Hand-over after the visit to the bridge and plant inspection firm

They need a hexacopter drone with a stabilised camera gimbal, to photograph bridge undersides, tanks and masts that now need scaffolding. Satellite reception drops out there, so it must see obstacles ahead for itself. We expect to build 150 a year. It is a premium tool: price matters less than a lost day on site.

**Must carry and fit**
- Their camera: full-frame mirrorless with 16-35 mm zoom, 1.17 kg, 128 wide over its strap lug, 98 high and 173 mm long, with a 1/4-20 tripod thread (ISO 1222).
- A pair of their flight packs: 22.2 V, 12 Ah, 190 x 60 x 75 mm, 1.6 kg each, XT90 plugs. Packs change without tools.
- Their ground station: telemetry on 920 MHz, video on 2.4 GHz.

**Targets**
- Payload under the belly 2.75 kg, counting gimbal, obstacle sensors and camera.
- Take-off mass 9.8 kg at most.
- 15 minutes' hover at full payload.
- Within 1,300 x 1,200 mm over the turning propellers, and 750 mm high with aerials, to suit their van.
- Camera looks straight down and at least 15 degrees up, pans at least 140 degrees each way, and stays level through 40 degrees of bank.
- Camera at least 60 mm off the ground in any pose, for landings on rough ground with the power off.
- Survives a 3 g landing.
- Outdoor use, 0 to 40 C, IP54.
- Position lamps: red to port, green to starboard, white aft, visible from the side and from below.

**Service**
- A broken arm is replaced in their workshop without scrapping the body.
- Electronics come out from above, with the aircraft standing on its legs.

Processes and suppliers are open.

## Design

**What the brief means in newtons and watts**

At 9.8 kg each rotor carries 9.8 × 9.81 / 6 = 16 N in hover. I size the structure for 34 N a rotor, about twice hover, which leaves thrust for gusts. A 3 g landing puts 9.8 × 9.81 × 3 = 288 N on two skids, and 2.75 × 9.81 × 3 = 81 N on the payload mounting.

**1. Propellers to suit the van and the motors**

Six 381 mm propellers stand on a 396 mm radius, with 15 mm between tips. Span is 2 × 396 + 381 = 1,173 mm. With the same gap, 432 mm propellers need a 447 mm radius and span 1,326 mm, over the limit. At 330 mm, hover power rises by 381/330, about 15%, and eats most of the time margin.

I expect 1,400 W in hover. The packs hold 2 × 22.2 × 12 = 533 Wh; 80% of that lasts 18 minutes. At 5,500 rpm (576 rad/s), even with no losses, each motor gives 1,400 / 6 / 576 = 0.41 N m, under its rated 0.45. Direct-drive outrunners therefore need no gears. Propellers of 406 mm would also fit the van and save about 6% of power, but they turn slower and need 0.43 N m, which leaves the motors almost no margin.

Each arm is rolled 3 degrees, in alternate senses, so that thrust helps to yaw: 16 × sin 3° × 0.396 = 0.33 N m a rotor, for 0.14% of lift. A 2 mm sideways shift of the arm brings the canted hub back onto the hexagon.

**2. Arms that slide out**

An upright oval tube, 24 × 38 × 1.5 mm, has 3.5 times the bending stiffness of a 24 mm round tube and shows the wash the same width. The side arms are worst: 34 N × 258 mm = 8.8 N m at the outer clamp, and 8,800 / 1,224 mm³ = 7 MPa. Phenolic laminate bears that easily and saves about 0.3 kg over aluminium on six arms. Its price is flexibility: about 1 mm at full thrust, and a first resonance near 60 Hz that the rotors pass while spinning up.

Bonded arms would be lighter but would scrap the body with a broken arm. Each arm instead lies in two slit aluminium clamps, drawn shut by screws from below. A lip in the inner clamp sets the rotor's radius. Printed doublers close the shell round the arms, bedded in sealant that can be cut.

**3. A cold floor and a radio-clear roof**

The belly plate is 1.2 mm aluminium. Six speed controllers sit on it with heat paste and lose about 7 W each in hover; the rotors' wash cools it. Controllers under the motors would each need a sealed case.

The shell and canopy are 1.5 mm polycarbonate, which lets the internal aerials work. The clamps join belly plate and deck into a box, so the shell carries little.

**4. Packs at the sides, electronics through the top**

Packs on the crown would cover the satellite antenna; packs below would take the gimbal's room. They sit in two side recesses, on trays with silicone pads and slots for two 20 mm straps, which are kept with the packs, beside their XT90 plugs.

Computer, flight controller and radios share one tray, 5.8 mm smaller than the hatch all round. It lifts out whole and uncovers the power board. The flight controller rides on soft balls at about 28 Hz, well under the rotors' 92 Hz.

**5. A pan motor inside the sensor box**

Two cameras 102 mm apart look ahead from a box under the belly. The pan motor hangs inside it. Hung below the box, the 26 mm motor and 7 mm link would reach down to 87 mm above the crossing of the gimbal's axes, where a corner of the rolled camera swings at 90 mm. The cranked pan link rises into the box for the same reason.

- Pan: about 0.0086 kg m² brought to 150 deg/s in 0.1 s needs 0.23 N m; the motor is rated 0.3.
- Tilt: a camera 5 mm off balance needs 1.17 × 9.81 × 0.005 = 0.06 N m; the motor is rated 0.15. A slot balances the camera fore and aft only, so another lens may load the roll motor.
- The gimbal plate stands on four silicone mounts in compression. It is wider than the hole below it, so a torn mount cannot drop the camera.

**6. Legs for a nose-first landing**

Struts 28 × 1.5 mm splay 25 degrees to skids 597 mm apart. If a skid lands on its end, 144 N acts 247 mm from the strut. With the splay this makes about 40 N m at the strut's top, and 39,800 / 785 mm³ = 51 MPa. All 288 N on one skid end would double that, to phenolic laminate's limit of roughly 100 MPa. A strut that breaks there tips the aircraft over with its propellers turning, so struts and skids are carbon-fibre tube, several times as strong.

**7. Power and leads**

Hover draws 63 A. Six motors at 700 W draw 189 A, or 95 A a pack, above the ratings of the plugs (90 A) and studs (85 A), so full power is for bursts. The packs are in parallel. A full pack would drive a dangerous current into an empty one, so the power board has an ideal diode for each. The packs must still be matched, as the fuller one bears the whole current until they are level. As the diodes also block what a braking motor feeds back, the speed controllers are set not to brake. The motor bus has no fuse, as a blown one would drop the aircraft.

Motor leads run inside the arms, with a connector that passes the end plug. Gimbal leads run through hollow shafts and along grooves in the links.

**Making 150 a year**

- Shell and canopy: formed over plugs, then routed and drilled; walls need draft and round corners. Injection tools would not pay.
- Arms: sawn laminate tube. Struts, skids: sawn carbon-fibre tube. Deck, avionics and battery trays, payload plate: routed laminate. Controller tray: laser-cut stainless steel.
- Clamps, arm plugs, leg fittings, gimbal links: milled 6061-T6. Posts, strut feet, skid cores: turned.
- Belly, motor and gimbal plates, cradle, stereo bar: laser-cut aluminium, folded where needed.
- Skirt, doublers, lamp bases and diffusers, antenna bracket, sensor shroud, controller cover: printed PA12, with no tools. Lamp lenses: turned from clear polycarbonate.
- Bought: motors, propellers, speed controllers, pack diodes, gimbal motors, radios, computer, seals, connectors.

**Assembly**

1. Dowel and screw the clamps to the belly plate; add posts, speed controllers, leg wedges, power board and deck.
2. Lower the fitted-out shell onto the tray posts and bond it.
3. Push in each arm, pinch it, seal its doubler, bond its plug, then fit motor plate and motor.
4. Connect the packs' leads through the hatch and lower the avionics tray.
5. Fit lamps, sensor box, gimbal and camera.
6. Fit legs, battery trays and canopy; propellers last.

To change an arm, take off any lamp, the motor and its plate, part the connectors, cut the sealant and slacken two screws. One of the two is covered on four arms: the sensor box comes off first for a rear arm, and the leg for a side arm.

**Check against the brief**

- Size: met as drawn, 1,173 × 1,067 mm and 682 mm high, against 1,300 × 1,200 and 750.
- Payload 2.75 kg: the gimbal plate bears 81 N at about 45 MPa; soft mounts, belly plate and flight are to be tested.
- Take-off mass: missed on present estimates. The budget is 6.0 kg with camera and without packs; the pieces add up to about 6.9 kg, so full payload means about 10.6 kg. Some 0.8 kg must come out of the airframe. Its shell, belly plate, deck and milled fittings weigh only about 1.3 kg together, so the rest of it, bought units too, must be lightened as well, worked out piece by piece.
- Hover 15 minutes: to be tested; about 16 at 10.6 kg, where the motors need 0.44 of their rated 0.45 N m.
- Camera travel: met, with 160 degrees of pan each way, 45 of roll, 90 down and 40 up. With only 20 up, a camera panned square to one side would stay level only to 20 degrees of bank toward that side. At the upper stop, a degree further, the rim rises √(74² + 25²) + 33 = 111 mm. The gimbal's axes therefore cross 120 mm under the box floor, which leaves 9 mm for the soft mounts to give. Behind the camera, the eyecup clears the roll link by 4 mm.
- Ground clearance: met, 211 − 131 = 80 mm at the lens rim's lowest, against 60. The gimbal has no brakes, so every pose counts.
- 3 g landing: to be tested. The struts see 51 MPa at 9.8 kg and 55 at 10.6, or 2 × 55 = 110 with all the load on one skid end; carbon-fibre tube should bear about 400. The 14 mm aluminium peg at each strut's foot is weaker: alone it would see 32,000 / 269 = 119 MPa, and 257 at 10.6 kg with all the load on one skid end, where 6061-T6 yields at roughly 240 to 275. Before release it must be made thicker, or the strut's bonded mouth be shown to take enough of the load. The aerial's lead runs outside the left strut. A 4 mm hole for it would lie on the fore-and-aft side, where a nose-first landing makes 32,000 / 785 = 41 MPa, and the hole's edge might see up to three times that.
- IP54: to be tested, on the airframe with its open pressure port and on the gimbal. The sensor box is open below, so gimbal motors, driver and stereo cameras are bought sealed to IP54.
- 0 to 40 C: to be tested hot, at hover.
- Obstacle sensing, radio links and lamps: fitted, to be tested, the video link also from ahead, where the carbon-fibre strut shades its aerial.
- Camera thread: met, by a 1/4-20 screw that enters it 9 − 4 = 5 mm.
- Tool-free pack change: met, as two straps and an XT90 plug are all that hold a pack.
- Pack fit: met for a pack of exactly 190 x 60 x 75 mm, but with only about 1 mm at the recess's front inner corner and 2 mm ahead of the power plug. That isn't shown to cover the formed shell's tolerance or a swollen pack: the firm's packs must be measured, and the recess lengthened if they need it.
- Arm change: met, as the arm slides out of its clamps and the body stays whole.
- Electronics from above: met for those on the body's floor and tray, though the speed controllers' screws are undone from below. The gimbal driver and stereo cameras come off downward with the sensor box, and so do the gyro and camera interface from under the cradle. The box hangs below the belly, so the firm must say whether this will do.
- Cost: not costed.

**A lighter airframe still to be drawn**

The surplus 0.8 kg is still in the model that follows, and holds up its release, as do the 14 mm pegs at the struts' feet.

design.py (build123d, millimetres) builds the pieces and their assembly, and ends with product, the parts list, where each made piece names the folder of its shop programs. Its other words: bodies: what moves as one, the first standing still; joins: how the copies of a body hold; joints: a tree, each at 0 in the pose drawn; cables: drawn only; order: each copy with the way it comes from, and how far; show: about six seconds of the product at work; carries: the load of its use; yearly: how many are made in a year; spec: the ratings, loads, sizes and flows of such a product; drives: what moves each axis; tools: tool points with their payload; balances: it walks, flies, swims or balances. Part 1 of 4:

FILE: design.py
import functools
import math

from build123d import *

# The nose points to -x, port is -y. The body's pieces have their origin on the floor of the body, under the middle of the rotor circle.

UP = (Align.CENTER, Align.CENTER, Align.MIN)
DOWN = (Align.CENTER, Align.CENTER, Align.MAX)
CUT = Mode.SUBTRACT
BOND = 0.1  # glue line
SQUEEZE = 0.2  # of a rubber bush in its hole, a side
M3_CLEAR, M4_CLEAR, M25_CLEAR = 3.4, 4.5, 2.9
M3_SINK = 6.8  # countersink for ISO 10642 M3

# Rotors: bearing of the arm, hand (1 turns anticlockwise), angle of the blade to the arm
ROTORS = [(210, -1, 87), (270, 1, 87), (330, -1, 95), (30, 1, 88), (90, -1, 93), (150, 1, 87)]
ROTOR_R = 396
CANT = 3  # each arm is rolled so that thrust adds to its rotor's yaw torque
ARM_SHIFT = 2  # and set aside, which brings the canted hub back onto the hexagon

# Body
FLOOR = 393
BODY_X = ARM_SHIFT  # shell and legs are centred on the side arms
BODY_A, BODY_B, BODY_H = 216, 147, 158
FULLNESS, LEAN = 2.3, 0.04
WALL = 1.5
PLATE_T = 2
BELLY_T = 1.2  # aluminium, as it cools the speed controllers and the air inside
BAY_H = 42  # from the belly plate to the deck
SHELF = BAY_H + WALL
RECESS_Y, RECESS_FRONT, RECESS_R, RECESS_FILLET = 108, -116, 35, 3
DRAFT, RIM_R = 3, 2
BIG_PORT, SMALL_PORT = (130, 70, 95, 34), (91, 90, 104, 22)  # x, y, floor, diameter
PORTS = [(BODY_X + i * x, j * y, z, d) for x, y, z, d in (BIG_PORT, SMALL_PORT) for i in (1, -1) for j in (-1, 1)]  # the whip stands in the first
SMA_D, SMA_HOLE = 6.35, 6.5  # SMA bulkhead, 1/4-36 UNS
NOSE_BACK, NOSE_W, NOSE_FLOOR = -131, 40, 101
COMPASS_X, COMPASS_NECK = -149, 9
XT90_X, XT90_Z, XT90_POLES, XT90_SCREWS, XT90_HOLE = 119, 54, 11, 31, 7.5  # XT90 panel plug
CANOPY_TIP, CANOPY_SIDE, CANOPY_Y = 129, 70, 103
CANOPY_GAP, CANOPY_LAP = 1, 11
SEAL_T, SEAL_H, SEAL_SQUEEZE = 4, 6, 1.2  # sponge round the canopy's skirt
SKIRT_AT, SKIRT_H, SKIRT_WALL, SKIRT_FLANGE = CANOPY_LAP + SEAL_T - SEAL_SQUEEZE, 8, 1.2, 5
KNOB_X = 121
CROWN_X, CROWN_HOLE = 54, 10.5
INSERT_HOLE, INSERT_SHANK, INSERT_FLANGE = 4.6, 1.4, 2.6  # bonded M3 insert
CLINCH_HOLE = 4.2  # self-clinching nut M3
KNOB_HOLE, KNOB_THREAD = 6.1, 5  # blind insert for a thumb screw

# Arms
ARM_Z = BAY_H / 2
ARM_W, ARM_H, TUBE_WALL = 24, 38, 1.5
ARM_IN, ARM_OUT = 92, 352
ARM_HOLE_GAP = 0.5
CLAMP_W, CLAMP_T, CLAMP_PITCH, CLAMP_THREAD = 39, 8, 31, 8
CLAMP_IN, CLAMP_SIDE, CLAMP_OUT = 94, 134, 160
CLAMP_WAIST, CLAMP_WAIST_R, CLAMP_PLAY, CLAMP_LEAD_IN, CLAMP_LIP = 3.5, 12, 0.05, 0.8, 1.2
CLAMP_SEAT = CLAMP_IN + CLAMP_T / 2 - ARM_IN  # how deep the arm lies in a root clamp
SLIT_Z, SLIT_W, SLIT_L, PINCH_THREAD = -10, 1, 13, 8.5
TENON, TENON_PLAY = (16, 6), 0.05  # on each root clamp, in a slot of the deck
DOWEL_D, DOWEL_L, DOWEL_IN, DOWEL_Y = 2.5, 6, 5, -10.5
DOWEL_TIGHT, DOWEL_DRILL, DOWEL_HOLE = 0.02, 2.3, 2.55
DOUBLER = [(-4, 7), (0, 4.5), (1.5, 2.6), (3.5, 1.5), (6.5, 1.1)]  # distance from the skin, flare round the arm
PLUG_SPIGOT, PLUG_WALL, PLUG_FLOOR, PLUG_COLLAR, PLUG_NOSE, PLUG_STEP = 16, 1.4, 1, 2, 23, 6
PLUG_CHIN, PLUG_SHELF, PLUG_BROW = -7, -2, 9
PHASE_Z, PHASE_HOLE, LAMP_WIRE_Z, LAMP_WIRE_HOLE = 10.5, 10.5, -12, 6.5  # each hole passes its lead's plug, once the slit bush is out
PHASE_D, LAMP_WIRE_D = 7.2, 2.5  # three 16 AWG leads in a sleeve; two cores in a sheath
MOTOR_CONNECTOR, LAMP_CONNECTOR, CONNECTOR_X, CONNECTOR_CUP = (10, 26), (6, 18), -50, 4  # diameter, length; inside the arm
TONGUE_SCREWS, TONGUE_W = [(x, j * 7) for x in (10, 19) for j in (1, -1)], ARM_W
MOTOR_PLATE_D, MOTOR_PLATE_T, MOTOR_PLATE_BORE = 42, 5, 16
MOTOR_PCD = 25

# Rotor motor and propeller
MOTOR_D, MOTOR_H, MOTOR_FOOT = 56, 35, 5
STATOR_D, STATOR_Z, STATOR_H, SLOTS, POLES = 48, 16.5, 10, 18, 24
MOTOR_TUBE, MOTOR_TUBE_H, SHAFT_D = 15, 28.5, 4
MOTOR_BEARING_D, BEARING_W = 11, 4  # 694
PROP_D, PROP_PITCH, PROP_HUB_D, PROP_HUB_H, PROP_SCREWS = 381, 127, 22, 5, 12
BLADE = [(7, 14, 4.4, 7), (16, 18, 4.2, 9), (30, 24, 3.8, 11), (48, 37, 3.4, 15), (68, 43, 3, 17), (100, 40, 2.6, 16), (135, 32, 2, 13), (165, 23, 1.5, 9), (182, 17, 1.2, 6), (PROP_D / 2, 12, 1, 3)]  # radius, chord, thickness, leading edge
PROP_WASHER_D, PROP_WASHER_T = 19, 1.5

# Lamps
LAMP_D, LAMP_H, LAMP_WALL, LAMP_FLOOR = 37, 25, 1.5, 2
LAMP_FLANGE_D, LAMP_FLANGE_T, LAMP_EARS, LAMP_EAR_D = 41, 4, 47, 8
LAMP_POST_D, LAMP_BOARD_Z, LAMP_BOARD, LAMP_BOARD_PITCH = 5, -13, (26, 18), 19
LENS_HOLE, LENS_HOLE_Z = 4, LAMP_WIRE_Z - PLUG_SHELF
DIFFUSER_D, DIFFUSER_H, DIFFUSER_WALL = 26, 10, 1
HOOD_ANGLE = 220
BOARD_T, BOARD_HOLE = 1.6, 3.2

# Battery trays
TRAY_L, TRAY_IN, TRAY_OUT, TRAY_T, TRAY_LIP, TRAY_RIB = 108, 112, 173, 5.5, 12, 6.5  # for a pack of 190 x 60 x 75
TRAY_SCREWS = [(BODY_X + i * 40, j * 124) for j in (1, -1) for i in (1, -1)]
TRAY_BED = TRAY_OUT - TRAY_IN - 2
STRAP_X, STRAP_SLOT, STRAP_WAY, STRAP_TURN = 22, (22, 4), 3.5, 5  # for the 20 mm straps that come off with each pack
PAD_X, PAD = (-51, 0, 51), (5, 54, 1)  # silicone on the ribs, which keeps a strapped pack from sliding
POST_D, POST_THREAD = 7, 8
SPIGOT_D, SPIGOT_H, SPIGOT_HOLE = 5, 1.4, 5.2  # the tray posts locate the shell

# Legs
SKID_Y, SKID_Z, SKID_L, LEG_D, CAP_D, CAP_T = 298.5, 14.5, 494, 28, 29, 3
SPLAY = 25
LEG_L = 401  # from the skid's axis to the wedge
WEDGE_W, WEDGE_IN, WEDGE_OUT, WEDGE_LEDGE, WEDGE_HEEL, WEDGE_WINDOW = 56, 88, 144, 6, 17, 22
WEDGE_Y = SKID_Y - LEG_L * math.sin(math.radians(SPLAY))
WEDGE_Z = SKID_Z + LEG_L * math.cos(math.radians(SPLAY)) - (FLOOR - BELLY_T)
LEG_SCREWS, LEG_THREAD, LEG_THREAD_THROUGH = [(i * 23, j * 11) for i in (1, -1) for j in (1, -1)], 8, 12
SOCKET_B, SOCKET_T, SOCKET_D, SOCKET_COLLAR, SOCKET_BORE = 32, 5, 30, 18, 22
LAP = 30  # bonded length inside a leg tube
LEG_PLUG_D = LEG_D - 2 * (TUBE_WALL + BOND)
MOUTH_TIP = 4
PEG_D, PEG_END, CORE_L, CORE_BORE, CORE_POCKET = 14, -10, 40, 20, 10
BRACKET_AT, BRACKET_H, BRACKET_D, BRACKET_REACH, BRACKET_LUG, BRACKET_SLIT = 315, 12, 34, 46, 25, 1.5
BRACKET_EAR, BRACKET_BOSS = (16, 20), (14, 2)
COAX_HOLE = 4

# Floor of the body
ESC_BEARINGS, ESC_R, ESC_SIZE, ESC_SCREWS = range(0, 360, 60), 119, (50, 26, 14), 36
POWER_FLAT, POWER_CORNER, POWER_T, POWER_LIFT = 58, 10, 2, 10
POWER_HOLES_R, POWER_HOLES = 50, (90, 210, 330)
PACK_STUDS = [(20, 25), (20, 9), (20, -25), (20, -9)]  # plus and minus of the starboard pack, then of the port pack
PACK_DIODES, DIODE = [(-6, 14), (-6, -14)], (26, 20, 1.6)
TERMINAL, TERMINAL_PINS, TERMINAL_HOLE = (10.5, 10.5, 4), 4.43, 1.85  # solder-in power terminal with an M4 stud
LUG_BEARING, LUG_ANGLE, LUG_T, LUG_HEEL, LUG_L = 30, 45, 1, 6, 16
PAYLOAD_SOCKET, PAYLOAD_HOLE = (-70, 28), 16.2
AERIAL_SOCKET = (-110, -30)  # for the leg antenna's lead
VENT_X, VENT_HOLE = 175, 12.5
NOSE_MOUNTS = [(x, j * y) for x in (-173, -127) for y in (40, 60) for j in (1, -1)]  # for a sensor under the nose

# Deck
DECK_Z = BAY_H + PLATE_T
DECK = [(108, 22), (158, 62), (138, 105), (126, 105), (70, 88), (30, 105)]  # a quarter
DECK_OPENING = (88, 53, 60)  # tip, and corner's x and y; the speed controllers and, tilted, the power board come out here
KEY_HOLE = 6  # over each payload post's screw

# Avionics tray: it lifts out through the hatch with all that it carries
AVIONICS_INSET, AVIONICS_LIFT, AVIONICS_POSTS = SKIRT_AT + 3, 10, [(i * 55, j * 72) for i in (1, -1) for j in (1, -1)]
AVIONICS_TOP = DECK_Z + AVIONICS_LIFT + PLATE_T
AVIONICS_SLOTS = [((-16, 0), (14, 56)), ((81, -6), (10, 24)), ((-52, 0), (30, 60))]  # for the leads from below, and air for the computer
FC_X, FC_BOARD, FC_HOLES = 32, (74, 52), [(i * 33, j * 22) for i in (1, -1) for j in (1, -1)]
FC_BUZZER, FC_LAMP = (17, 18.5), (-3.5, 18.3)
FC_LIFT, FC_COVER_H, FC_TRAY_T, FC_TRAY_BAR = 6, 9, 2, 14
DAMPERS, DAMPER_D, DAMPER_H, DAMPER_WALL, DAMPER_HOLE = [(i * 20, j * 17) for i in (1, -1) for j in (1, -1)], 14, 12, 0.8, 7
COMPUTER_X, COMPUTER_HOLES = -52, [(i * 21.5, j * 40) for i in (1, -1) for j in (1, -1)]
MODULE_H, SINK_H, FAN, FAN_AT = 10, 18, (30, 30, 10), (9, -17)
RADIOS, RADIO_SIZE, RADIO_SCREWS = [(20, -45), (20, 45), (16, 72), (16, -72)], (44, 26, 12), 54  # telemetry, satellite receiver, modem, video
SMALL_RADIOS, SMALL_RADIO_SIZE, SMALL_RADIO_SCREWS = [(-36, 58), (-36, -58)], (30, 18, 10), 38  # beacon, pilot's receiver

# Sensor box
BOX_FRONT, BOX_BACK, BOX_Y, BOX_CHAMFER, BOX_WALL = -83, 85, 84, 16, 1.6
BOX_H, BOX_GAP, PAYLOAD_T = 58, 2, 3
BOX_Z = FLOOR - BELLY_T - BOX_H
PAYLOAD_POSTS = [(i * 42, j * 72) for i in (1, -1) for j in (1, -1)]
SHROUD_BOSSES = [(x, j * 78) for x in (-58, 72) for j in (1, -1)]
EYE_Y, EYE_Z, EYE_D, EYE_PROUD, WINDOW_D, WINDOW_T = 51, 21, 37, 7, 20, 1.5
BAR_X, BAR_W, BAR_H, BAR_FOOT, BAR_T, BAR_NUTS = -61, 132, 36, 19, 2, [(12, 26), (12, -26)]
EYE_SCREWS = 20

# Gimbal
PAN_X, GIMBAL_Z = -4, 211  # the pan axis stands ahead of the middle, as the roll motor hangs behind it
PAN_RANGE, ROLL_RANGE = (-160, 160), (-45, 45)
TILT_RANGE = (-40, 90)  # at 40 up the lens passes under the sensor box at any pan and roll
BIG_MOTOR, SMALL_MOTOR = (58, 26), (46, 26)  # diameter, length
GIMBAL_SLOTS, GIMBAL_POLES, GIMBAL_CAN = 18, 24, 1.7  # the can is the bell's steel wall behind the magnets
GIMBAL_SCREWS = [(i * 10, j * 10) for i in (1, -1) for j in (1, -1)]
HOLLOW_SHAFT, HOLLOW_BORE, GIMBAL_BEARING_D, GIMBAL_BEARING_W, MOTOR_END = 12, 9.5, 21, 5, 4  # 6801
GIMBAL_MOUNT, GIMBAL_LIFT, GIMBAL_MOUNTS = (12, 12), 20, [(i * 36, j * 58) for i in (1, -1) for j in (1, -1)]
GIMBAL_SEAT = GIMBAL_LIFT + GIMBAL_MOUNT[1]
GIMBAL_HUB, GIMBAL_ARM, GIMBAL_PLATE_T, PAN_HOLE = 44, 14, 3, 122
DRIVER_Y, DRIVER_SIZE, DRIVER_SCREWS = 35, (36, 22, 14), 44
LINK_W, LINK_T, LINK_R, LINK_GROOVE, LINK_SEAT, LINK_BORE, LINK_EYE = 28, 7, 4, (8, 4.5), 4, 10, 39
CRANK, CRANK_X, CRANK_ANGLE = 14, 30, 30  # the pan link rises into the box, so that the camera passes under it at any roll and tilt
PAN_FACE = BOX_Z + GIMBAL_SEAT - BIG_MOTOR[1]
ROLL_FACE, TILT_FACE = 85, 68  # from the crossing of the axes to the faces of the bells
PAN_LINK = (ROLL_FACE + BIG_MOTOR[1], PAN_FACE - GIMBAL_Z, CRANK)  # reach, drop, crank
ROLL_LINK = (TILT_FACE + SMALL_MOTOR[1], ROLL_FACE, 0)
CRADLE_T, CRADLE_R, CRADLE_X, CRADLE_END, CRADLE_HEAD = 4, 4, (-8, 52), -59, 19
CAMERA_X, CAMERA_Y, CAMERA_Z = (26, 56), (-67, 55), (-34, 30)  # from the crossing of the axes, where it balances about tilt and roll
LENS_Y, LENS_FRONT = -25, -113
TRIPOD_X, TRIPOD_D, TRIPOD_SLOT = 41, 6.35, (18, 6.6)  # 1/4-20 UNC, ISO 1222
CAMERA_PORTS, CAMERA_PORT, CAMERA_PLUG = [(36, -19), (46, -19)], (2.8, 6.6, 6), (9, 20, 4)  # x and z of the HDMI and USB sockets; their size; a flat angled plug
GYRO_AT, GYRO_SIZE, GYRO_SCREWS = (8, 24), (18, 14, 6), 26  # under the cradle
INTERFACE_AT, INTERFACE_SIZE, INTERFACE_SCREWS = (10, -28), (40, 26, 10), 48  # under the cradle


def polar(bearing, r, side=0):
    a = math.radians(bearing)
    return r * math.cos(a) - side * math.sin(a), r * math.sin(a) + side * math.cos(a)


CLAMPS = [(bearing, hand, r) for bearing, hand, _ in ROTORS for r in (CLAMP_IN, CLAMP_SIDE if bearing % 180 == 90 else CLAMP_OUT)]


def clamp_points(clamps, *offsets):
    """Offsets count across each clamp, toward its slit."""
    return [polar(bearing, r, hand * (ARM_SHIFT + y)) for bearing, hand, r in clamps for y in offsets]


SLIT_SIDE, PLAIN_SIDE = CLAMP_PITCH / 2, -CLAMP_PITCH / 2
ROOT_CLAMPS = CLAMPS[0::2]
LEG_CLAMPS, FREE_CLAMPS = [c for c in CLAMPS if c[0] % 180 == 90], [c for c in CLAMPS if c[0] % 180 != 90]
DECK_SCREWS = clamp_points([c for c in CLAMPS if c[2] != CLAMP_SIDE], SLIT_SIDE, PLAIN_SIDE)
DOWELS = clamp_points(CLAMPS, DOWEL_Y)
ESC_HOLES = [polar(bearing, ESC_R + s * ESC_SCREWS / 2) for bearing in ESC_BEARINGS for s in (1, -1)]
POWER_POSTS = [polar(bearing, POWER_HOLES_R) for bearing in POWER_HOLES]
FC_POSTS = [(FC_X + x, y) for x, y in FC_HOLES]
FC_DAMPERS = [(FC_X + x, y) for x, y in DAMPERS]
COMPUTER_POSTS = [(COMPUTER_X + x, y) for x, y in COMPUTER_HOLES]
RADIO_HOLES = [(x + s * pitch / 2, y) for radios, pitch in ((RADIOS, RADIO_SCREWS), (SMALL_RADIOS, SMALL_RADIO_SCREWS)) for x, y in radios for s in (1, -1)]
AVIONICS_INSERTS = COMPUTER_POSTS + RADIO_HOLES
CRADLE_THREADS = [(x, y + s * pitch / 2) for (x, y), pitch in ((GYRO_AT, GYRO_SCREWS), (INTERFACE_AT, INTERFACE_SCREWS)) for s in (1, -1)]
PAYLOAD_SINKS = PAYLOAD_POSTS + SHROUD_BOSSES + [(PAN_X + x, y) for x, y in GIMBAL_MOUNTS] + [(BAR_X - x, y) for x, y in BAR_NUTS]


# ---- Shapes that several pieces share

def bore(points, d, z0, z1):
    """Upright cylinders from z0 to z1, to be cut from the part that is being built, or added to it."""
    return [Solid.make_cylinder(d / 2, z1 - z0, Plane((x, y, z0))) for x, y in points]


def turned(*profile):
    """A piece revolved about z from its half section, given as (radius, z)."""
    with BuildPart() as piece:
        with BuildSketch(Plane.XZ):
            Polygon(*profile, align=None)
        revolve(axis=Axis.Z)
    return piece.part


def ring(inner, outer, z0, z1):
    return turned((inner / 2, z0), (outer / 2, z0), (outer / 2, z1), (inner / 2, z1))


def oval(grow=0):
    """The arm's section, upright in its sketch."""
    with BuildSketch() as section:
        SlotOverall(ARM_H + 2 * grow, ARM_W + 2 * grow, rotation=90)
    return section.sketch


def oval_bar(grow, x0, x1):
    with BuildPart() as bar:
        with BuildSketch(Plane.YZ.offset(x0)):
            add(oval(grow))
        extrude(amount=x1 - x0)
    return bar.part


def arm_seat(bearing, hand):
    """An arm's own frame in the body: x runs out along its axis."""
    return Rot(0, 0, bearing) * Pos(0, hand * ARM_SHIFT, ARM_Z) * Rot(hand * CANT, 0, 0)


def girth(height):
    """The dome's width at a share of its height, as a share of its width at the floor."""
    return math.sqrt(1 - min(max(height, 0), 1) ** FULLNESS) * (1 - LEAN * height)


def plan(a, b, z):
    spokes = [(math.cos(k * math.pi / 12), math.sin(k * math.pi / 12)) for k in range(24)]
    reach = [(abs(c) ** FULLNESS + abs(s) ** FULLNESS) ** (-1 / FULLNESS) for c, s in spokes]
    return Wire([Edge.make_spline([Vector(BODY_X + a * r * c, b * r * s, z) for r, (c, s) in zip(reach, spokes)], periodic=True, parameters=list(range(25)))])


@functools.cache
def dome(grow=0, below=0):
    """The body's skin, grown outward, and carried on below the floor."""
    heights = [-below / BODY_H] + [math.sin(math.radians(a)) for a in (8, 16, 24, 32, 40, 48, 56, 64, 72, 80, 87)]
    return Solid.make_loft([plan((BODY_A + grow) * girth(h), (BODY_B + grow) * girth(h), (BODY_H + grow) * h) for h in heights])


def skin(start, way, grow=0):
    """Where a ray from inside leaves the skin."""
    near, far = 0, 2 * BODY_A
    for _ in range(40):
        p = Vector(start) + Vector(way) * ((near + far) / 2)
        r = (abs((p.X - BODY_X) / (BODY_A + grow)) ** FULLNESS + abs(p.Y / (BODY_B + grow)) ** FULLNESS) ** (1 / FULLNESS)
        near, far = ((near + far) / 2, far) if r < girth(p.Z / (BODY_H + grow)) else (near, (near + far) / 2)
    return p


def on_crown(x):
    """A frame on the skin's centre line, with z square to the skin."""
    before, at, after = (skin((BODY_X + x + d, 0, 0), (0, 0, 1)) for d in (-1, 0, 1))
    return Pos(at) * Rot(0, math.degrees(math.atan2(before.Z - after.Z, 2)), 0)


def on_recess(side):
    """A frame on a recess wall at its power plug, with z outward."""
    return Pos(XT90_X, side * (RECESS_Y - (XT90_Z - SHELF) * math.tan(math.radians(DRAFT))), XT90_Z) * Rot(-side * (90 - DRAFT), 0, 0)


def recesses(grow):
    with BuildPart() as room:
        with BuildSketch(Plane.XY.offset(SHELF - grow)):
            with Locations((RECESS_FRONT - grow, RECESS_Y - grow * (1 - math.tan(math.radians(DRAFT))))):
                RectangleRounded(2 * BODY_A, BODY_B, RECESS_R + grow, align=(Align.MIN, Align.MIN))
        extrude(amount=BODY_H - SHELF, taper=-DRAFT)
        fillet(room.edges().group_by(Axis.Z)[0], RECESS_FILLET + grow)
        mirror(about=Plane.XZ)
    return room.part


def pockets(grow):
    deep = BODY_H / 3
    with BuildPart() as room:
        for x, y, z, d in PORTS:
            with Locations((x, y, z - grow)):
                Cone(d / 2 + grow, d / 2 + grow + deep * math.tan(math.radians(DRAFT)), deep, align=UP)
        with BuildSketch(Plane.XY.offset(NOSE_FLOOR - grow)):
            with Locations((NOSE_BACK + grow, 0)):
                RectangleRounded(2 * NOSE_W, NOSE_W + 2 * grow, 4 + grow, align=(Align.MAX, Align.CENTER))
        extrude(amount=deep, taper=-DRAFT)
    return room.part


@functools.cache
def body_room():
    """The inside of the shell."""
    return dome(-WALL, 10).cut(recesses(WALL)).cut(pockets(WALL))


def canopy_plan(inset=0):
    """The canopy seen from above; further in, its ends are rounded off to leave a land for the thumb screws."""
    half = [(CANOPY_TIP, 0), (CANOPY_SIDE, CANOPY_Y), (-CANOPY_SIDE, CANOPY_Y)]
    with BuildSketch() as outline:
        Polygon(*[(BODY_X + s * x, s * y) for s in (1, -1) for x, y in half], align=None)
        if inset:
            offset(amount=-inset, kind=Kind.INTERSECTION)
        fillet(outline.vertices().filter_by_position(Axis.Y, -1, 1), 75 - inset if inset else 8)
        fillet([v for v in outline.vertices() if abs(v.Y) > CANOPY_Y - inset - 1], 20 - inset if inset else 4)
    return outline.sketch


def canopy_prism(inset=0):
    with BuildPart() as prism:
        with BuildSketch(Plane.XY.offset(BODY_H / 2)):
            add(canopy_plan(inset))
        extrude(amount=BODY_H)
    return prism.part


def hatch_band(insets, grows):
    """A band that follows the canopy's outline between two insets, and the skin between two heights over it."""
    with BuildPart() as band:
        add(dome(max(grows)))
        add(canopy_prism(min(insets)), mode=Mode.INTERSECT)
        add(canopy_prism(max(insets)), mode=CUT)
        add(dome(min(grows)), mode=CUT)
    return band.part


def shell_holes():
    """Frame and diameter of each drilled hole in the shell, on its outer face."""
    holes = [(Pos(x, y, z), SMA_HOLE) for x, y, z, _ in PORTS]
    holes += [(Pos(COMPASS_X, 0, NOSE_FLOOR), COMPASS_NECK)]
    holes += [(Pos(x, y, SHELF), SPIGOT_HOLE) for x, y in TRAY_SCREWS]
    holes += [(on_crown(s * KNOB_X), KNOB_HOLE) for s in (1, -1)]
    return holes + [(on_recess(side) * Pos(s * pitch / 2, 0, 0), d) for side in (1, -1) for s in (1, -1) for pitch, d in ((XT90_POLES, XT90_HOLE), (XT90_SCREWS, M3_CLEAR))]


def canopy_holes():
    top = Pos(0, 0, CANOPY_GAP + WALL)
    return [(on_crown(s * KNOB_X) * top, M3_CLEAR) for s in (1, -1)] + [(on_crown(CROWN_X) * top, CROWN_HOLE)]


# ---- Body

@functools.cache
def make_body_shell():
    with BuildPart() as shell:
        add(dome())
        add(recesses(0), mode=CUT)
        add(pockets(0), mode=CUT)
        outside = shell.faces().filter_by(GeomType.BSPLINE).sort_by(SortBy.AREA)[-1]
        fillet([edge for rim in outside.inner_wires() for edge in rim.edges()], RIM_R)
        add(body_room(), mode=CUT)
        split(bisect_by=Plane.XY.offset(BOND))
        add(canopy_prism(CANOPY_LAP), mode=CUT)  # hatch
        add([arm_seat(bearing, hand) * oval_bar(ARM_HOLE_GAP, CLAMP_IN, ARM_OUT) for bearing, hand, _ in ROTORS], mode=CUT)
        for frame, d in shell_holes():
            with Locations(frame):
                Cylinder(d / 2, 4 * WALL, mode=CUT)
    return shell.part


@functools.cache
def make_canopy():
    with BuildPart() as canopy:
        add(dome(CANOPY_GAP + WALL))
        add(canopy_prism(), mode=Mode.INTERSECT)
        add(dome(CANOPY_GAP), mode=CUT)
        for frame, d in canopy_holes():
            with Locations(frame):
                Cylinder(d / 2, 4 * WALL, mode=CUT)
    return canopy.part


def make_canopy_skirt():
    """It stiffens the canopy, and carries the seal down into the hatch."""
    top = CANOPY_GAP - BOND
    with BuildPart() as skirt:
        add(hatch_band((SKIRT_AT, SKIRT_AT + SKIRT_FLANGE), (-SKIRT_H, top)))
        add(dome(top - SKIRT_WALL).intersect(canopy_prism(SKIRT_AT + SKIRT_WALL)), mode=CUT)
    return skirt.part


def make_hatch_seal():
    """The hatch's edge sinks into it from the side, so the thumb screws needn't squeeze it."""
    top = CANOPY_GAP / 2
    return hatch_band((SKIRT_AT - SEAL_T, SKIRT_AT), (top - SEAL_H, top))


@functools.cache
def make_belly_plate():
    with BuildPart() as plate:
        with BuildSketch():
            add(Face(plan(BODY_A, BODY_B, 0)))
        extrude(amount=BELLY_T, dir=(0, 0, -1))
        for points, d in belly_holes():
            add(bore(points, d, -BELLY_T, 0), mode=CUT)
    return plate.part


def belly_holes():
    screws = clamp_points(CLAMPS, SLIT_SIDE, PLAIN_SIDE) + ESC_HOLES + POWER_POSTS + PAYLOAD_POSTS + TRAY_SCREWS
    return [(screws, M3_CLEAR), (DOWELS, DOWEL_HOLE), (NOSE_MOUNTS, CLINCH_HOLE), ([AERIAL_SOCKET], SMA_HOLE), ([PAYLOAD_SOCKET], PAYLOAD_HOLE), ([(VENT_X, 0)], VENT_HOLE)]


@functools.cache
def make_deck():
    tip, x, y = DECK_OPENING
    rear = [(x, -y) for x, y in DECK[::-1]] + DECK
    with BuildPart() as deck:
        with BuildSketch() as outline:
            Polygon(*rear, *[(-x, -y) for x, y in rear], align=None)
            Polygon((tip, 0), (x, y), (-x, y), (-tip, 0), (-x, -y), (x, -y), align=None, mode=CUT)
            fillet(outline.vertices(), 8)
            for (bearing, _, _), place in zip(ROOT_CLAMPS, clamp_points(ROOT_CLAMPS, 0)):
                with Locations(place):
                    SlotOverall(*[size + 2 * TENON_PLAY for size in TENON], rotation=bearing + 90, mode=CUT)
            for points, d in deck_holes():
                with Locations(*points):
                    Circle(d / 2, mode=CUT)
        extrude(amount=PLATE_T)
    return deck.part


def deck_holes():
    return [(DECK_SCREWS, M3_CLEAR), (AVIONICS_POSTS, INSERT_HOLE), (PAYLOAD_POSTS, KEY_HOLE)]


def avionics_holes():
    return [(AVIONICS_POSTS, M3_CLEAR), (AVIONICS_INSERTS, INSERT_HOLE), (FC_DAMPERS, DAMPER_HOLE)]


def make_avionics_tray():
    with BuildPart() as tray:
        with BuildSketch():
            add(canopy_plan(AVIONICS_INSET))
            for place, size in AVIONICS_SLOTS:
                with Locations(place):
                    RectangleRounded(*size, 4, mode=CUT)
            for points, d in avionics_holes():
                with Locations(*points):
                    Circle(d / 2, mode=CUT)
        extrude(amount=PLATE_T)
    return tray.part


def tray_outline():
    with BuildSketch() as outline:
        RectangleRounded(TRAY_L, TRAY_OUT - TRAY_IN, 2, align=(Align.CENTER, Align.MIN))
        with Locations((STRAP_X, 0), (-STRAP_X, 0)):
            RectangleRounded(STRAP_SLOT[0] + 2, 2 * STRAP_TURN, 4, mode=CUT)  # room for each strap to turn up
    return outline.sketch


def tray_bays():
    with BuildSketch() as bays:
        with Locations(*[(s * (TRAY_L / 4 - 1), TRAY_BED) for s in (1, -1)]):
            RectangleRounded(TRAY_L / 2 - 10, TRAY_BED + 5, 4, align=(Align.CENTER, Align.MAX))
    return bays.sketch


def make_battery_tray():
    with BuildPart() as tray:
        with BuildSketch():
            add(tray_outline())
        extrude(amount=TRAY_LIP)
        with Locations((0, TRAY_BED, TRAY_RIB)):
            Box(TRAY_L, TRAY_OUT, TRAY_LIP, align=(Align.CENTER, Align.MAX, Align.MIN), mode=CUT)  # leaves the lip
        with BuildSketch(Plane.XY.offset(TRAY_T)):
            add(tray_bays())  # leaves three ribs for the pack
        extrude(amount=TRAY_LIP, mode=CUT)
        with BuildSketch():
            with Locations(*[(s * STRAP_X, TRAY_BED - 6) for s in (1, -1)]):
                SlotOverall(*STRAP_SLOT)
        extrude(amount=TRAY_LIP, mode=CUT)
        with Locations((STRAP_X, 0, 0), (-STRAP_X, 0, 0)):
            Box(STRAP_SLOT[0] + 2, 2 * TRAY_OUT, STRAP_WAY, align=UP, mode=CUT)  # the straps pass under the tray
        add(bore([(x - BODY_X, y - TRAY_IN) for x, y in TRAY_SCREWS[:2]], M3_CLEAR, 0, TRAY_LIP), mode=CUT)
    return tray.part


def make_grip_pad():
    with BuildPart() as pad:
        Box(*PAD, align=UP)
    return pad.part


def post(length, spigot=0):
    with BuildPart() as piece:
        Cylinder(POST_D / 2, length, align=UP)
        if spigot:
            Cylinder(SPIGOT_D / 2, length + spigot, align=UP)
        ends = piece.edges().filter_by(GeomType.CIRCLE).group_by(Axis.Z)
        chamfer(ends[0] + ends[-1], 0.3)
        for frame in (Pos(0, 0, length + spigot), Rot(180, 0, 0)):
            add(frame * tapped_hole(3, POST_THREAD), mode=CUT)
    return piece.part


def tapped_hole(d, depth):
    """A blind thread going down from z = 0, with the tap drill running on below it."""
    core = {3: 2.5, 4: 3.3}[d] / 2
    return turned((0, 0), (d / 2, 0), (d / 2, -depth), (core, -depth), (core, -depth - d / 2), (0, -depth - d / 2 - 0.6 * core))


def make_tray_post():
    return post(BAY_H, SPIGOT_H)


def make_payload_post():
    return post(BOX_H)


# ---- Arms

def make_arm():
    with BuildPart() as arm:
        with BuildSketch(Plane.YZ):
            add(oval())
            add(oval(-TUBE_WALL), mode=CUT)
        extrude(amount=ARM_OUT - ARM_IN)
    return arm.part


def clamp_outline():
    with BuildSketch() as outline:
        RectangleRounded(CLAMP_W, BAY_H, 1)
        with Locations((CLAMP_WAIST - CLAMP_WAIST_R - CLAMP_W / 2, 0)):
            Circle(CLAMP_WAIST_R, mode=CUT)  # the clamp bends here
    return outline.sketch


def clamp_bore(grow, x):
    return Rot(CANT, 0, 0) * (Plane.YZ.offset(x) * oval(grow))


def dowel_hole():
    """Reamed, going down from z = 0, with the drill running on below it."""
    r, core = (DOWEL_D - DOWEL_TIGHT) / 2, DOWEL_DRILL / 2
    return turned((0, 0), (r, 0), (r, -DOWEL_IN), (core, -DOWEL_IN), (core, -DOWEL_IN - 0.5), (0, -DOWEL_IN - 0.5 - 0.6 * core))


def arm_clamp(root):
    """A screw from under the belly draws its slit shut on the arm. A root clamp has a lip that the arm stops on, and a tenon for the deck."""
    face, top = CLAMP_T / 2, BAY_H / 2
    under = Pos(0, 0, -top) * Rot(0, 180, 0)
    with BuildPart() as clamp:
        with BuildSketch(Plane.YZ):
            add(clamp_outline())
        extrude(amount=face, both=True)
        extrude(clamp_bore(CLAMP_PLAY, face - CLAMP_SEAT if root else -face), amount=CLAMP_T, dir=(1, 0, 0), mode=CUT)
        for s in (1,) if root else (1, -1):
            loft([clamp_bore(CLAMP_PLAY, s * (face - CLAMP_LEAD_IN)), clamp_bore(CLAMP_PLAY + CLAMP_LEAD_IN, s * face)], mode=CUT)
        if root:
            extrude(clamp_bore(-CLAMP_LIP, 0), amount=CLAMP_T, both=True, mode=CUT)
            with BuildSketch(Plane.XY.offset(top)):
                SlotOverall(*TENON, rotation=90)
            extrude(amount=PLATE_T)
        with Locations((0, SLIT_SIDE, SLIT_Z)):
            Box(CLAMP_T, SLIT_L, SLIT_W, mode=CUT)
        add([Pos(0, y, top) * tapped_hole(3, CLAMP_THREAD) for y in (SLIT_SIDE, PLAIN_SIDE)], mode=CUT)
        add([under * Pos(0, PLAIN_SIDE, 0) * tapped_hole(3, CLAMP_THREAD), under * Pos(0, DOWEL_Y, 0) * dowel_hole()], mode=CUT)
        add(bore([(0, SLIT_SIDE)], M3_CLEAR, -top, SLIT_Z), mode=CUT)
        add(Pos(0, SLIT_SIDE, SLIT_Z + SLIT_W / 2) * Rot(0, 180, 0) * tapped_hole(3, PINCH_THREAD), mode=CUT)
    return clamp.part


def make_outer_clamp():
    """Turned end for end, it takes an arm of the other hand; its dowel lets it stand only the right way round."""
    return arm_clamp(root=False)


def make_anticlockwise_root_clamp():
    return arm_clamp(root=True)


def make_clockwise_root_clamp():
    return starboard(arm_clamp(root=True))


@functools.cache
def root_doubler(index):
    """The blend between an arm and the shell, in the body's frame."""
    bearing, hand, _ = ROTORS[index]
    seat = arm_seat(bearing, hand)
    out = (seat * Pos(1, 0, 0)).position - seat.position
    reach = lambda y, z: skin((seat * Pos(0, y, z)).position, out).dot(out)
    across, upward = (reach(ARM_W / 2, 0) - reach(-ARM_W / 2, 0)) / ARM_W, (reach(0, ARM_H / 2) - reach(0, -ARM_H / 2)) / ARM_H
    lean = Matrix([[1, across, upward, reach(0, 0)], [0, 1, 0, 0], [0, 0, 1, 0]])
    with BuildPart() as doubler:
        add(seat * Solid.make_loft([(Plane.YZ.offset(x) * oval(flare)).wire().transform_geometry(lean) for x, flare in DOUBLER]))
        add(dome(BOND, 10), mode=CUT)
        add(seat * oval_bar(1.5 * BOND, CLAMP_IN, ARM_OUT), mode=CUT)
        with Locations((0, 0, -1)):
            Box(2 * ARM_OUT, 2 * ARM_OUT, SHELF + 0.7, align=UP, mode=Mode.INTERSECT)
    return doubler.part


def starboard(piece):
    with BuildPart() as other:
        add(piece)
        mirror(about=Plane.XZ, mode=Mode.REPLACE)
    return other.part


def make_front_left_doubler():
    return root_doubler(0)


def make_left_doubler():
    return root_doubler(1)


def make_rear_left_doubler():
    return root_doubler(2)


def make_rear_right_doubler():
    return starboard(root_doubler(2))


def make_right_doubler():
    return starboard(root_doubler(1))


def make_front_right_doubler():
    return starboard(root_doubler(0))


def make_arm_plug():
    with BuildPart() as plug:
        add(oval_bar(0, 0, PLUG_NOSE))
        with BuildSketch(Plane.XZ):
            Polygon((0, -ARM_H / 2), (PLUG_COLLAR, -ARM_H / 2), (PLUG_NOSE, PLUG_CHIN), (PLUG_NOSE, PLUG_SHELF), (PLUG_STEP, PLUG_SHELF), (PLUG_STEP, PLUG_BROW), (PLUG_COLLAR, ARM_H / 2), (0, ARM_H / 2), align=None)
        extrude(amount=ARM_W, both=True, mode=Mode.INTERSECT)
        add(oval_bar(-TUBE_WALL - BOND, -PLUG_SPIGOT, 0))
        chamfer(plug.faces().sort_by(Axis.X)[0].edges(), 0.4)
        add(oval_bar(-TUBE_WALL - PLUG_WALL, -PLUG_SPIGOT, PLUG_FLOOR), mode=CUT)
        for z, d in ((PHASE_Z, PHASE_HOLE), (LAMP_WIRE_Z, LAMP_WIRE_HOLE)):
            with Locations((0, 0, z)):
                Cylinder(d / 2, 2 * PLUG_NOSE, rotation=(0, 90, 0), mode=CUT)
        add(bore(TONGUE_SCREWS, 3, -ARM_H / 2, PLUG_SHELF), mode=CUT)
    return plug.part


MOTOR_SCREWS = [polar(45 + 90 * k, MOTOR_PCD / 2) for k in range(4)]
MOTOR_PLATE_HOLES = MOTOR_SCREWS + [(ARM_OUT - ROTOR_R + x, y) for x, y in TONGUE_SCREWS]


def make_motor_plate():
    with BuildPart() as plate:
        with BuildSketch() as outline:
            Circle(MOTOR_PLATE_D / 2)
            RectangleRounded(LAMP_EAR_D + 2, LAMP_EARS + LAMP_EAR_D + 2, 4)
            Rectangle(ROTOR_R - ARM_OUT - PLUG_STEP - 0.3, TONGUE_W, align=(Align.MAX, Align.CENTER))
            fillet([v for v in outline.vertices() if math.hypot(v.X, v.Y) < MOTOR_PLATE_D / 2 + 0.1 and v.Y], 3)
            Circle(MOTOR_PLATE_BORE / 2, mode=CUT)
            with Locations(*MOTOR_PLATE_HOLES):
                Circle(M3_CLEAR / 2, mode=CUT)
            with Locations((0, LAMP_EARS / 2), (0, -LAMP_EARS / 2)):
                Circle(1.5, mode=CUT)  # M3
        extrude(amount=MOTOR_PLATE_T)
    return plate.part


# ---- Rotor motor, propeller and lamps

def yoke(hub, outer):
    """The diameter at the roots of a stator's teeth."""
    return max(outer / 2 + 2, hub + 3)


def stator(hub, outer, z, height, teeth):
    with BuildPart() as stack:
        with BuildSketch(Plane.XY.offset(z)):
            Circle(outer / 2)
            Circle(outer / 2 - 1, mode=CUT)
            with PolarLocations(outer / 2, teeth, 180 / teeth):
                Rectangle(4, 1.6, mode=CUT)  # slot mouths
            with PolarLocations(0, teeth):
                Rectangle(outer / 2 - 0.5, outer / 20, align=(Align.MIN, Align.CENTER))
            Circle(yoke(hub, outer) / 2)
            Circle(hub / 2, mode=CUT)
        extrude(amount=height)
    return stack.part


def winding(hub, outer, z, height, teeth, ends):
    with BuildPart() as coils:
        add(ring(yoke(hub, outer) + 1, outer - 2.6, z - ends, z + height + ends))
        chamfer(coils.edges().filter_by(GeomType.CIRCLE), ends / 2)
        with Locations((0, 0, z - ends / 2)), PolarLocations(0, teeth, 180 / teeth):
            Box(outer, 0.8, 2 * height, align=(Align.MIN, Align.CENTER, Align.MIN), mode=CUT)
        add(stator(hub, outer, z, height, teeth), mode=CUT)
    return coils.part


def magnets(inner, outer, z, height, poles):
    with BuildPart() as poles_ring:
        add(ring(inner, outer, z, z + height))
        with PolarLocations(inner / 2, poles):
            Box(outer - inner - 0.6, 1, 4 * (z + height), mode=CUT)
    return poles_ring.part


def ball_bearing(inner, outer, width):
    """Both rings and the shields between them."""
    a, b, lip = inner / 2 + 0.02, outer / 2, (outer - inner) / 7
    return turned((a, 0), (a + lip, 0), (a + lip, 0.3), (b - lip, 0.3), (b - lip, 0), (b, 0), (b, width), (b - lip, width), (b - lip, width - 0.3), (a + lip, width - 0.3), (a + lip, width), (a, width))


MOTOR_BEARINGS = (1, MOTOR_TUBE_H - BEARING_W)
LEAD_Z = PHASE_Z - PLUG_SHELF - MOTOR_PLATE_T


def make_motor_base():
    r, seat, tube = MOTOR_D / 2, MOTOR_BEARING_D / 2, MOTOR_TUBE / 2
    low, high = MOTOR_BEARINGS[0] + BEARING_W, MOTOR_BEARINGS[1]
    with BuildPart() as base:
        add(turned((seat, 0), (19, 0), (r - 1, 11), (r - 1, 13.5), (r - 3.5, 13.5), (r - 3.5, 11), (20, MOTOR_FOOT), (tube, MOTOR_FOOT), (tube, MOTOR_TUBE_H), (seat, MOTOR_TUBE_H), (seat, high), (seat - 1, high), (seat - 1, low), (seat, low)))
        with Locations((0, 0, LEAD_Z)), PolarLocations(r - 4, 6):
            Box(12, 17, 6, mode=CUT)  # cooling windows
        add(bore(MOTOR_SCREWS, 3, 0, MOTOR_FOOT), mode=CUT)
    return base.part


def make_motor_stator():
    return stator(MOTOR_TUBE, STATOR_D, STATOR_Z, STATOR_H, SLOTS)


def make_motor_winding():
    with BuildPart() as coils:
        add(winding(MOTOR_TUBE, STATOR_D, STATOR_Z, STATOR_H, SLOTS, 2))
        with BuildSketch(Plane.YZ.offset(-MOTOR_D / 2 - 1)):
            with Locations((0, LEAD_Z)):
                SlotOverall(9.4, 3.4)  # the three leads, side by side in their sleeve
        extrude(amount=14)
        with Locations((-17.5, 0, LEAD_Z)):
            Cylinder(2, STATOR_Z - LEAD_Z - 1.5, align=UP)
    return coils.part


def make_motor_bearing():
    return ball_bearing(SHAFT_D, MOTOR_BEARING_D, BEARING_W)


def make_motor_bell():
    r, hub = MOTOR_D / 2, PROP_HUB_D / 2 - 1
    with BuildPart() as bell:
        add(turned((r - 1.5, 14), (r, 14), (r, 29.5), (r - 1.5, 31), (r - 4, 31), (hub, MOTOR_H - 1), (hub, MOTOR_H), (SHAFT_D / 2, MOTOR_H), (SHAFT_D / 2, MOTOR_TUBE_H), (2.9, MOTOR_TUBE_H), (2.9, 29.3), (hub, 29.3), (hub + 2, 30.5), (r - 4, 29), (r - 1.5, 29)))
        with BuildSketch(Plane.XY.offset(MOTOR_TUBE_H)) as windows:
            Circle(r - 4.5)
            Circle(hub + 1.5, mode=CUT)
            with PolarLocations(0, 3):
                Rectangle(MOTOR_D, 4, mode=CUT)  # six spokes
            fillet(windows.vertices(), 2)
        extrude(amount=MOTOR_H, mode=CUT)
        add(bore([(0, s * PROP_SCREWS / 2) for s in (1, -1)], 3, MOTOR_TUBE_H, MOTOR_H), mode=CUT)
    return bell.part


def make_motor_magnets():
    return magnets(STATOR_D + 0.6, MOTOR_D - 3, STATOR_Z - 1, STATOR_H + 2, POLES)


def make_motor_shaft():
    r, top = SHAFT_D / 2, MOTOR_H + PROP_HUB_H - 0.5
    return turned((0, -0.5), (r, -0.5), (r, 0.5), (r - 0.1, 0.5), (r - 0.1, 1), (r, 1), (r, top - 0.4), (r - 0.4, top), (0, top))


def make_motor_circlip():
    with BuildPart() as clip:
        add(ring(SHAFT_D - 0.2, 6, 0.55, 0.95))
        Box(4, 1, 2, align=(Align.MIN, Align.CENTER, Align.MIN), mode=CUT)
    return clip.part


def aerofoil(r, chord, thickness, lead):
    angle = math.atan(PROP_PITCH / (2 * math.pi * r)) * min(1, max(0, r - BLADE[0][0]) / (BLADE[3][0] - BLADE[0][0])) ** 2
    camber = 0.04 * chord * min(1, r / BLADE[3][0]) ** 2

    def point(share, side):
        y = lead - share * chord
        z = 4 * camber * share * (1 - share) - camber / 2 + side * 1.3 * thickness * math.sqrt(share) * (1 - share)
        return Vector(r, y * math.cos(angle) - z * math.sin(angle), PROP_HUB_H / 2 + y * math.sin(angle) + z * math.cos(angle))

    return Wire([Edge.make_spline([point(share, side) for share in (0, 0.08, 0.3, 0.65, 1)]) for side in (1, -1)])


@functools.cache
def make_anticlockwise_propeller():
    with BuildPart() as propeller:
        Cylinder(PROP_HUB_D / 2, PROP_HUB_H, align=UP)
        with PolarLocations(0, 2):
            add(Solid.make_loft([aerofoil(*row) for row in BLADE]))
        add(bore([(0, 0)], SHAFT_D + 0.05, -1, PROP_HUB_H + 1) + bore([(0, s * PROP_SCREWS / 2) for s in (1, -1)], 3.2, -1, PROP_HUB_H + 1), mode=CUT)
    return propeller.part


def make_clockwise_propeller():
    return starboard(make_anticlockwise_propeller())


def make_propeller_washer():
    with BuildPart() as washer:
        with BuildSketch():
            Circle(PROP_WASHER_D / 2)
            with Locations((0, PROP_SCREWS / 2), (0, -PROP_SCREWS / 2)):
                Circle(M3_CLEAR / 2, mode=CUT)
        extrude(amount=PROP_WASHER_T)
    return washer.part


LAMP_POSTS = [(0, s * LAMP_BOARD_PITCH / 2) for s in (1, -1)]


def lamp_base(hood):
    inside = LAMP_D - 2 * LAMP_WALL
    with BuildPart() as base:
        with BuildSketch():
            Circle(LAMP_FLANGE_D / 2)
            SlotCenterToCenter(LAMP_EARS, LAMP_EAR_D, rotation=90)
        extrude(amount=-LAMP_FLANGE_T)
        add(ring(inside - 3.4, inside - 0.4, -LAMP_FLANGE_T - 3, -LAMP_FLANGE_T))  # spigot for the lens
        add(bore(LAMP_POSTS, LAMP_POST_D, LAMP_BOARD_Z, -LAMP_FLANGE_T))  # they carry the board, which shines down
        if hood:
            with BuildSketch(Plane.XZ.rotated((0, 0, 180 - HOOD_ANGLE / 2))):
                with Locations((LAMP_D / 2 + 0.3, -LAMP_FLANGE_T)):
                    Rectangle(1.3, LAMP_H, align=(Align.MIN, Align.MAX))
            revolve(axis=Axis.Z, revolution_arc=HOOD_ANGLE)
        Cylinder(16, 2.3, align=DOWN, mode=CUT)  # room for the motor's screws
        add(bore([(0, s * LAMP_EARS / 2) for s in (1, -1)], M3_CLEAR, -LAMP_FLANGE_T, 0), mode=CUT)
        add(bore(LAMP_POSTS, 1.7, LAMP_BOARD_Z, LAMP_BOARD_Z + 7), mode=CUT)
        with Locations((-LAMP_D / 2, 0, LENS_HOLE_Z)):
            Cylinder(LENS_HOLE / 2 + 0.5, 5, rotation=(0, 90, 0), mode=CUT)
    return base.part


def make_lamp_base():
    return lamp_base(hood=False)


def make_hooded_lamp_base():
    return lamp_base(hood=True)

def make_lamp_lens():
    r = LAMP_D / 2
    with BuildPart() as lens:
        add(turned((r - LAMP_WALL, 0), (r, 0), (r, 0.5 - LAMP_H), (r - 0.5, -LAMP_H), (0, -LAMP_H), (0, LAMP_FLOOR - LAMP_H), (r - LAMP_WALL, LAMP_FLOOR - LAMP_H)))
        with Locations((-r, 0, LENS_HOLE_Z + LAMP_FLANGE_T)):
            Cylinder(LENS_HOLE / 2, 6, rotation=(0, 90, 0), mode=CUT)
    return lens.part


def make_lamp_diffuser():
    """A thin white cone on the floor of the lens: it throws the light out all round, and lets some through downward."""
    r, foot = DIFFUSER_D / 2, 3 * DIFFUSER_WALL
    return turned((r, 0), (r, DIFFUSER_WALL), (DIFFUSER_WALL, DIFFUSER_H), (0, DIFFUSER_H), (0, DIFFUSER_H - DIFFUSER_WALL), (r - foot, DIFFUSER_WALL), (r - foot, 0))


def lamp_board():
    with BuildPart() as board:
        with BuildSketch():
            RectangleRounded(*LAMP_BOARD, 1)
            with Locations((LAMP_BOARD_PITCH / 2, 0), (-LAMP_BOARD_PITCH / 2, 0)):
                Circle(1.2, mode=CUT)
        extrude(amount=BOARD_T)
    return board.part


def make_red_lamp_board():
    return lamp_board()


def make_green_lamp_board():
    return lamp_board()


def make_white_lamp_board():
    return lamp_board()


# ---- Legs

WEDGE_FACE = Pos(0, WEDGE_Y - WEDGE_IN, WEDGE_Z) * Rot(SPLAY, 0, 0)
WEDGE_HOLES = [(s * CLAMP_PITCH / 2, y - WEDGE_IN) for y in (CLAMP_IN, CLAMP_SIDE) for s in (1, -1)]
WEDGE_HEEL_H = (WEDGE_HEEL * math.sin(math.radians(SPLAY)) - WEDGE_Z - WEDGE_LEDGE) / math.cos(math.radians(SPLAY))  # its inner face runs along the leg, up to the ledge
WEDGE_STEP = (WEDGE_FACE * Pos(0, -WEDGE_HEEL, WEDGE_HEEL_H)).position.Y


def wedge_outline():
    with BuildSketch() as outline:
        RectangleRounded(WEDGE_W, WEDGE_OUT - WEDGE_IN, 3, align=(Align.CENTER, Align.MIN))
        with Locations((0, 10)):
            RectangleRounded(WEDGE_WINDOW, WEDGE_OUT - WEDGE_IN - 14, 5, align=(Align.CENTER, Align.MIN), mode=CUT)
    return outline.sketch


def make_leg_wedge():
    with BuildPart() as wedge:
        with BuildSketch():
            add(wedge_outline())
        extrude(amount=-WEDGE_W / 2)
        split(bisect_by=Plane(WEDGE_FACE))
        with Locations((0, 0, -WEDGE_LEDGE)):
            Box(WEDGE_W, 2 * WEDGE_STEP, WEDGE_W, align=DOWN, mode=CUT)
        with Locations(WEDGE_FACE * Pos(0, -WEDGE_HEEL, WEDGE_HEEL_H)):
            Box(WEDGE_W, WEDGE_W, WEDGE_W, align=(Align.CENTER, Align.MAX, Align.MAX), mode=CUT)
        add(bore(WEDGE_HOLES, M3_CLEAR, -WEDGE_W, 0) + bore(WEDGE_HOLES[2:], 6, -WEDGE_W, -WEDGE_LEDGE), mode=CUT)
        for x, y in LEG_SCREWS:
            add(WEDGE_FACE * Pos(x, y, 0) * Rot(180, 0, 0) * tapped_hole(4, LEG_THREAD if y < 0 else LEG_THREAD_THROUGH), mode=CUT)
    return wedge.part


def make_leg_socket():
    with BuildPart() as socket:
        with BuildSketch():
            RectangleRounded(WEDGE_W, SOCKET_B, 4)
        extrude(amount=-SOCKET_T)
        Cylinder(SOCKET_D / 2, SOCKET_COLLAR, align=DOWN)
        Cylinder(LEG_PLUG_D / 2, SOCKET_COLLAR + LAP, align=DOWN)
        chamfer(socket.edges().group_by(Axis.Z)[0], 0.4)
        Hole(SOCKET_BORE / 2)
        add(bore(LEG_SCREWS, M4_CLEAR, -SOCKET_T, 0), mode=CUT)
    return socket.part


def make_strut():
    """Its origin is on the skid's axis."""
    with BuildPart() as tube:
        add(ring(LEG_D - 2 * TUBE_WALL, LEG_D, MOUTH_TIP, LEG_L - SOCKET_COLLAR))
        Cylinder(LEG_D / 2 + BOND, 2 * LEG_D, rotation=(0, 90, 0), mode=CUT)
    return tube.part


def make_skid():
    with BuildPart() as skid:
        with BuildSketch(Plane.YZ):
            Circle(LEG_D / 2)
            Circle(LEG_D / 2 - TUBE_WALL, mode=CUT)
        extrude(amount=SKID_L / 2, both=True)
        Cylinder(PEG_D / 2 + BOND, LEG_D, align=UP, mode=CUT)
    return skid.part


def make_skid_core():
    """Solid in the middle, so that the strut's peg is bonded and bears over its whole length."""
    with BuildPart() as core:
        Cylinder(LEG_PLUG_D / 2, CORE_L)
        chamfer(core.edges().filter_by(GeomType.CIRCLE), 0.5)
        with Locations(*[Rot(turn, 0, 0) * Pos(0, 0, CORE_L / 2) for turn in (0, 180)]):
            Cylinder(CORE_BORE / 2, CORE_POCKET, align=DOWN, mode=CUT)
        Cylinder(PEG_D / 2 + BOND, LEG_D, rotation=(0, 90, 0), mode=CUT)
    return core.part


FOOT_BORE, FOOT_FLOOR = 22, LEG_D / 2 + 9


def make_strut_foot():
    r, peg, seat = LEG_PLUG_D / 2, PEG_D / 2, LEG_D / 2 + BOND
    return turned((0, PEG_END), (peg - 0.5, PEG_END), (peg, PEG_END + 0.5), (peg, seat), (r, seat), (r, seat + LAP - 0.5), (r - 0.5, seat + LAP), (FOOT_BORE / 2, seat + LAP), (FOOT_BORE / 2, FOOT_FLOOR), (0, FOOT_FLOOR - 0.3 * FOOT_BORE))


def make_skid_cap():
    r, grip = CAP_D / 2, LEG_D / 2 - TUBE_WALL + 0.3
    return turned((0, CAP_T), (r - 1.5, CAP_T), (r, CAP_T - 1.5), (r, 0), (grip, 0), (grip, -11), (grip - 1, -13), (grip - 3, -13), (grip - 3, 0), (0, 0))


def make_antenna_bracket():
    boss_d, boss_h = BRACKET_BOSS
    with BuildPart() as bracket:
        with BuildSketch():
            Circle(BRACKET_D / 2)
            RectangleRounded(BRACKET_REACH, BRACKET_H, 1, align=(Align.MIN, Align.CENTER))
            Rectangle(BRACKET_LUG, BRACKET_H, align=(Align.MAX, Align.CENTER))
        extrude(amount=BRACKET_H / 2, both=True)
        with BuildSketch(Plane.XZ):
            with Locations((-BRACKET_LUG, 0)):
                RectangleRounded(*BRACKET_EAR, 2)
        extrude(amount=BRACKET_H / 2, both=True)
        with Locations((-BRACKET_LUG, -boss_h / 2, 0)):
            Cylinder(boss_d / 2, BRACKET_H + boss_h, rotation=(90, 0, 0))  # under the screw's head
            Cylinder(M3_CLEAR / 2, BRACKET_H + boss_h, rotation=(90, 0, 0), mode=CUT)
        add(bore([(BRACKET_REACH - 5, 0)], 6, -BRACKET_H / 2 - 4, 0))  # stud under the arm
        Hole(LEG_D / 2)
        Box(2 * BRACKET_D, BRACKET_SLIT, BRACKET_D, align=(Align.MAX, Align.CENTER, Align.CENTER), mode=CUT)
        for turn in (0, 180):
            with Locations(Rot(turn, 0, 0) * Pos(0, 0, BRACKET_H / 2)):
                Cone(LEG_D / 2 - 0.5, LEG_D / 2 + 0.5, 1, align=DOWN, mode=CUT)  # lead-in
        with Locations((BRACKET_REACH, 0, 0)):
            Cylinder(COAX_HOLE / 2 + BOND, BRACKET_REACH / 2, rotation=(0, 90, 0), mode=CUT)
        with Locations((BRACKET_D / 2 + 3, 0, -COAX_HOLE / 2 - 0.5)):
            Box(18, COAX_HOLE + 1, BRACKET_H, align=(Align.MIN, Align.CENTER, Align.MIN), mode=CUT)  # the lead comes in from above, and is bedded in silicone
    return bracket.part


# ---- Electronics

def make_speed_controller():
    length, width, height = ESC_SIZE
    with BuildPart() as case:
        Box(*ESC_SIZE, align=UP)
        fillet(case.edges().filter_by(Axis.Z), 2)
        with Locations((3, 0, height)), GridLocations(0, 3.5, 1, 7):
            Box(length, 2, 4, align=DOWN, mode=CUT)  # fins
        add(bore([(s * ESC_SCREWS / 2, 0) for s in (1, -1)], 3, 0, 6), mode=CUT)
    return case.part


def power_outline():
    with BuildSketch() as outline:
        RegularPolygon(POWER_FLAT, 6, major_radius=False, rotation=30)
        fillet(outline.vertices(), POWER_CORNER)
    return outline.sketch


def make_power_board():
    with BuildPart() as board:
        with BuildSketch():
            add(power_outline())
            with Locations(*POWER_POSTS):
                Circle(BOARD_HOLE / 2, mode=CUT)
            with Locations(*PACK_STUDS), GridLocations(TERMINAL_PINS, TERMINAL_PINS, 3, 3):
                Circle(TERMINAL_HOLE / 2, mode=CUT)
        extrude(amount=POWER_T)
    return board.part


def make_pack_terminal():
    with BuildPart() as terminal:
        Box(*TERMINAL, align=UP)
        Cylinder(2, TERMINAL[2] + 8, align=UP)
        with GridLocations(TERMINAL_PINS, TERMINAL_PINS, 3, 3):
            Cylinder(0.75, POWER_T + 0.5, align=DOWN)
    return terminal.part


def make_pack_diode():
    """An ideal diode: four MOSFETs that let no current back into the pack."""
    with BuildPart() as diode:
        Box(*DIODE, align=UP)
        with Locations((0, 0, DIODE[2])), GridLocations(13, 10, 2, 2):
            Box(10, 8, 2.3, align=UP)
    return diode.part


LUG_BARREL = Pos(LUG_HEEL, 0, LUG_T / 2) * Rot(0, 90 - LUG_ANGLE, 0)


def make_pack_lug():
    with BuildPart() as lug:
        with BuildSketch():
            Circle(4.75)
            Rectangle(LUG_HEEL + LUG_T / 2, 5, align=(Align.MIN, Align.CENTER))
            Circle(2.15, mode=CUT)
        extrude(amount=LUG_T)
        with Locations(LUG_BARREL):
            Box(LUG_T, 5, 5, align=UP)
            add(turned((0, 4), (3.35, 4), (3.35, LUG_L), (2.75, LUG_L), (2.75, LUG_L - 1), (0, LUG_L - 1)))
    return lug.part


def make_flight_controller_board():
    with BuildPart() as board:
        with BuildSketch():
            RectangleRounded(*FC_BOARD, 3)
            with Locations(*FC_HOLES):
                Circle(BOARD_HOLE / 2, mode=CUT)
        extrude(amount=BOARD_T)
    return board.part


def make_controller_tray():
    """Of steel: with the board and its cover it weighs 80 g, which the dampers carry at about 30 Hz."""
    length, width = FC_BOARD
    with BuildPart() as tray:
        with BuildSketch():
            RectangleRounded(length, width, 3)
            RectangleRounded(length - FC_TRAY_BAR, width - 2 * FC_TRAY_BAR - 4, 4, mode=CUT)
            for points, d in ((DAMPERS, DAMPER_HOLE), (FC_HOLES, 3)):
                with Locations(*points):
                    Circle(d / 2, mode=CUT)
        extrude(amount=FC_TRAY_T)
    return tray.part
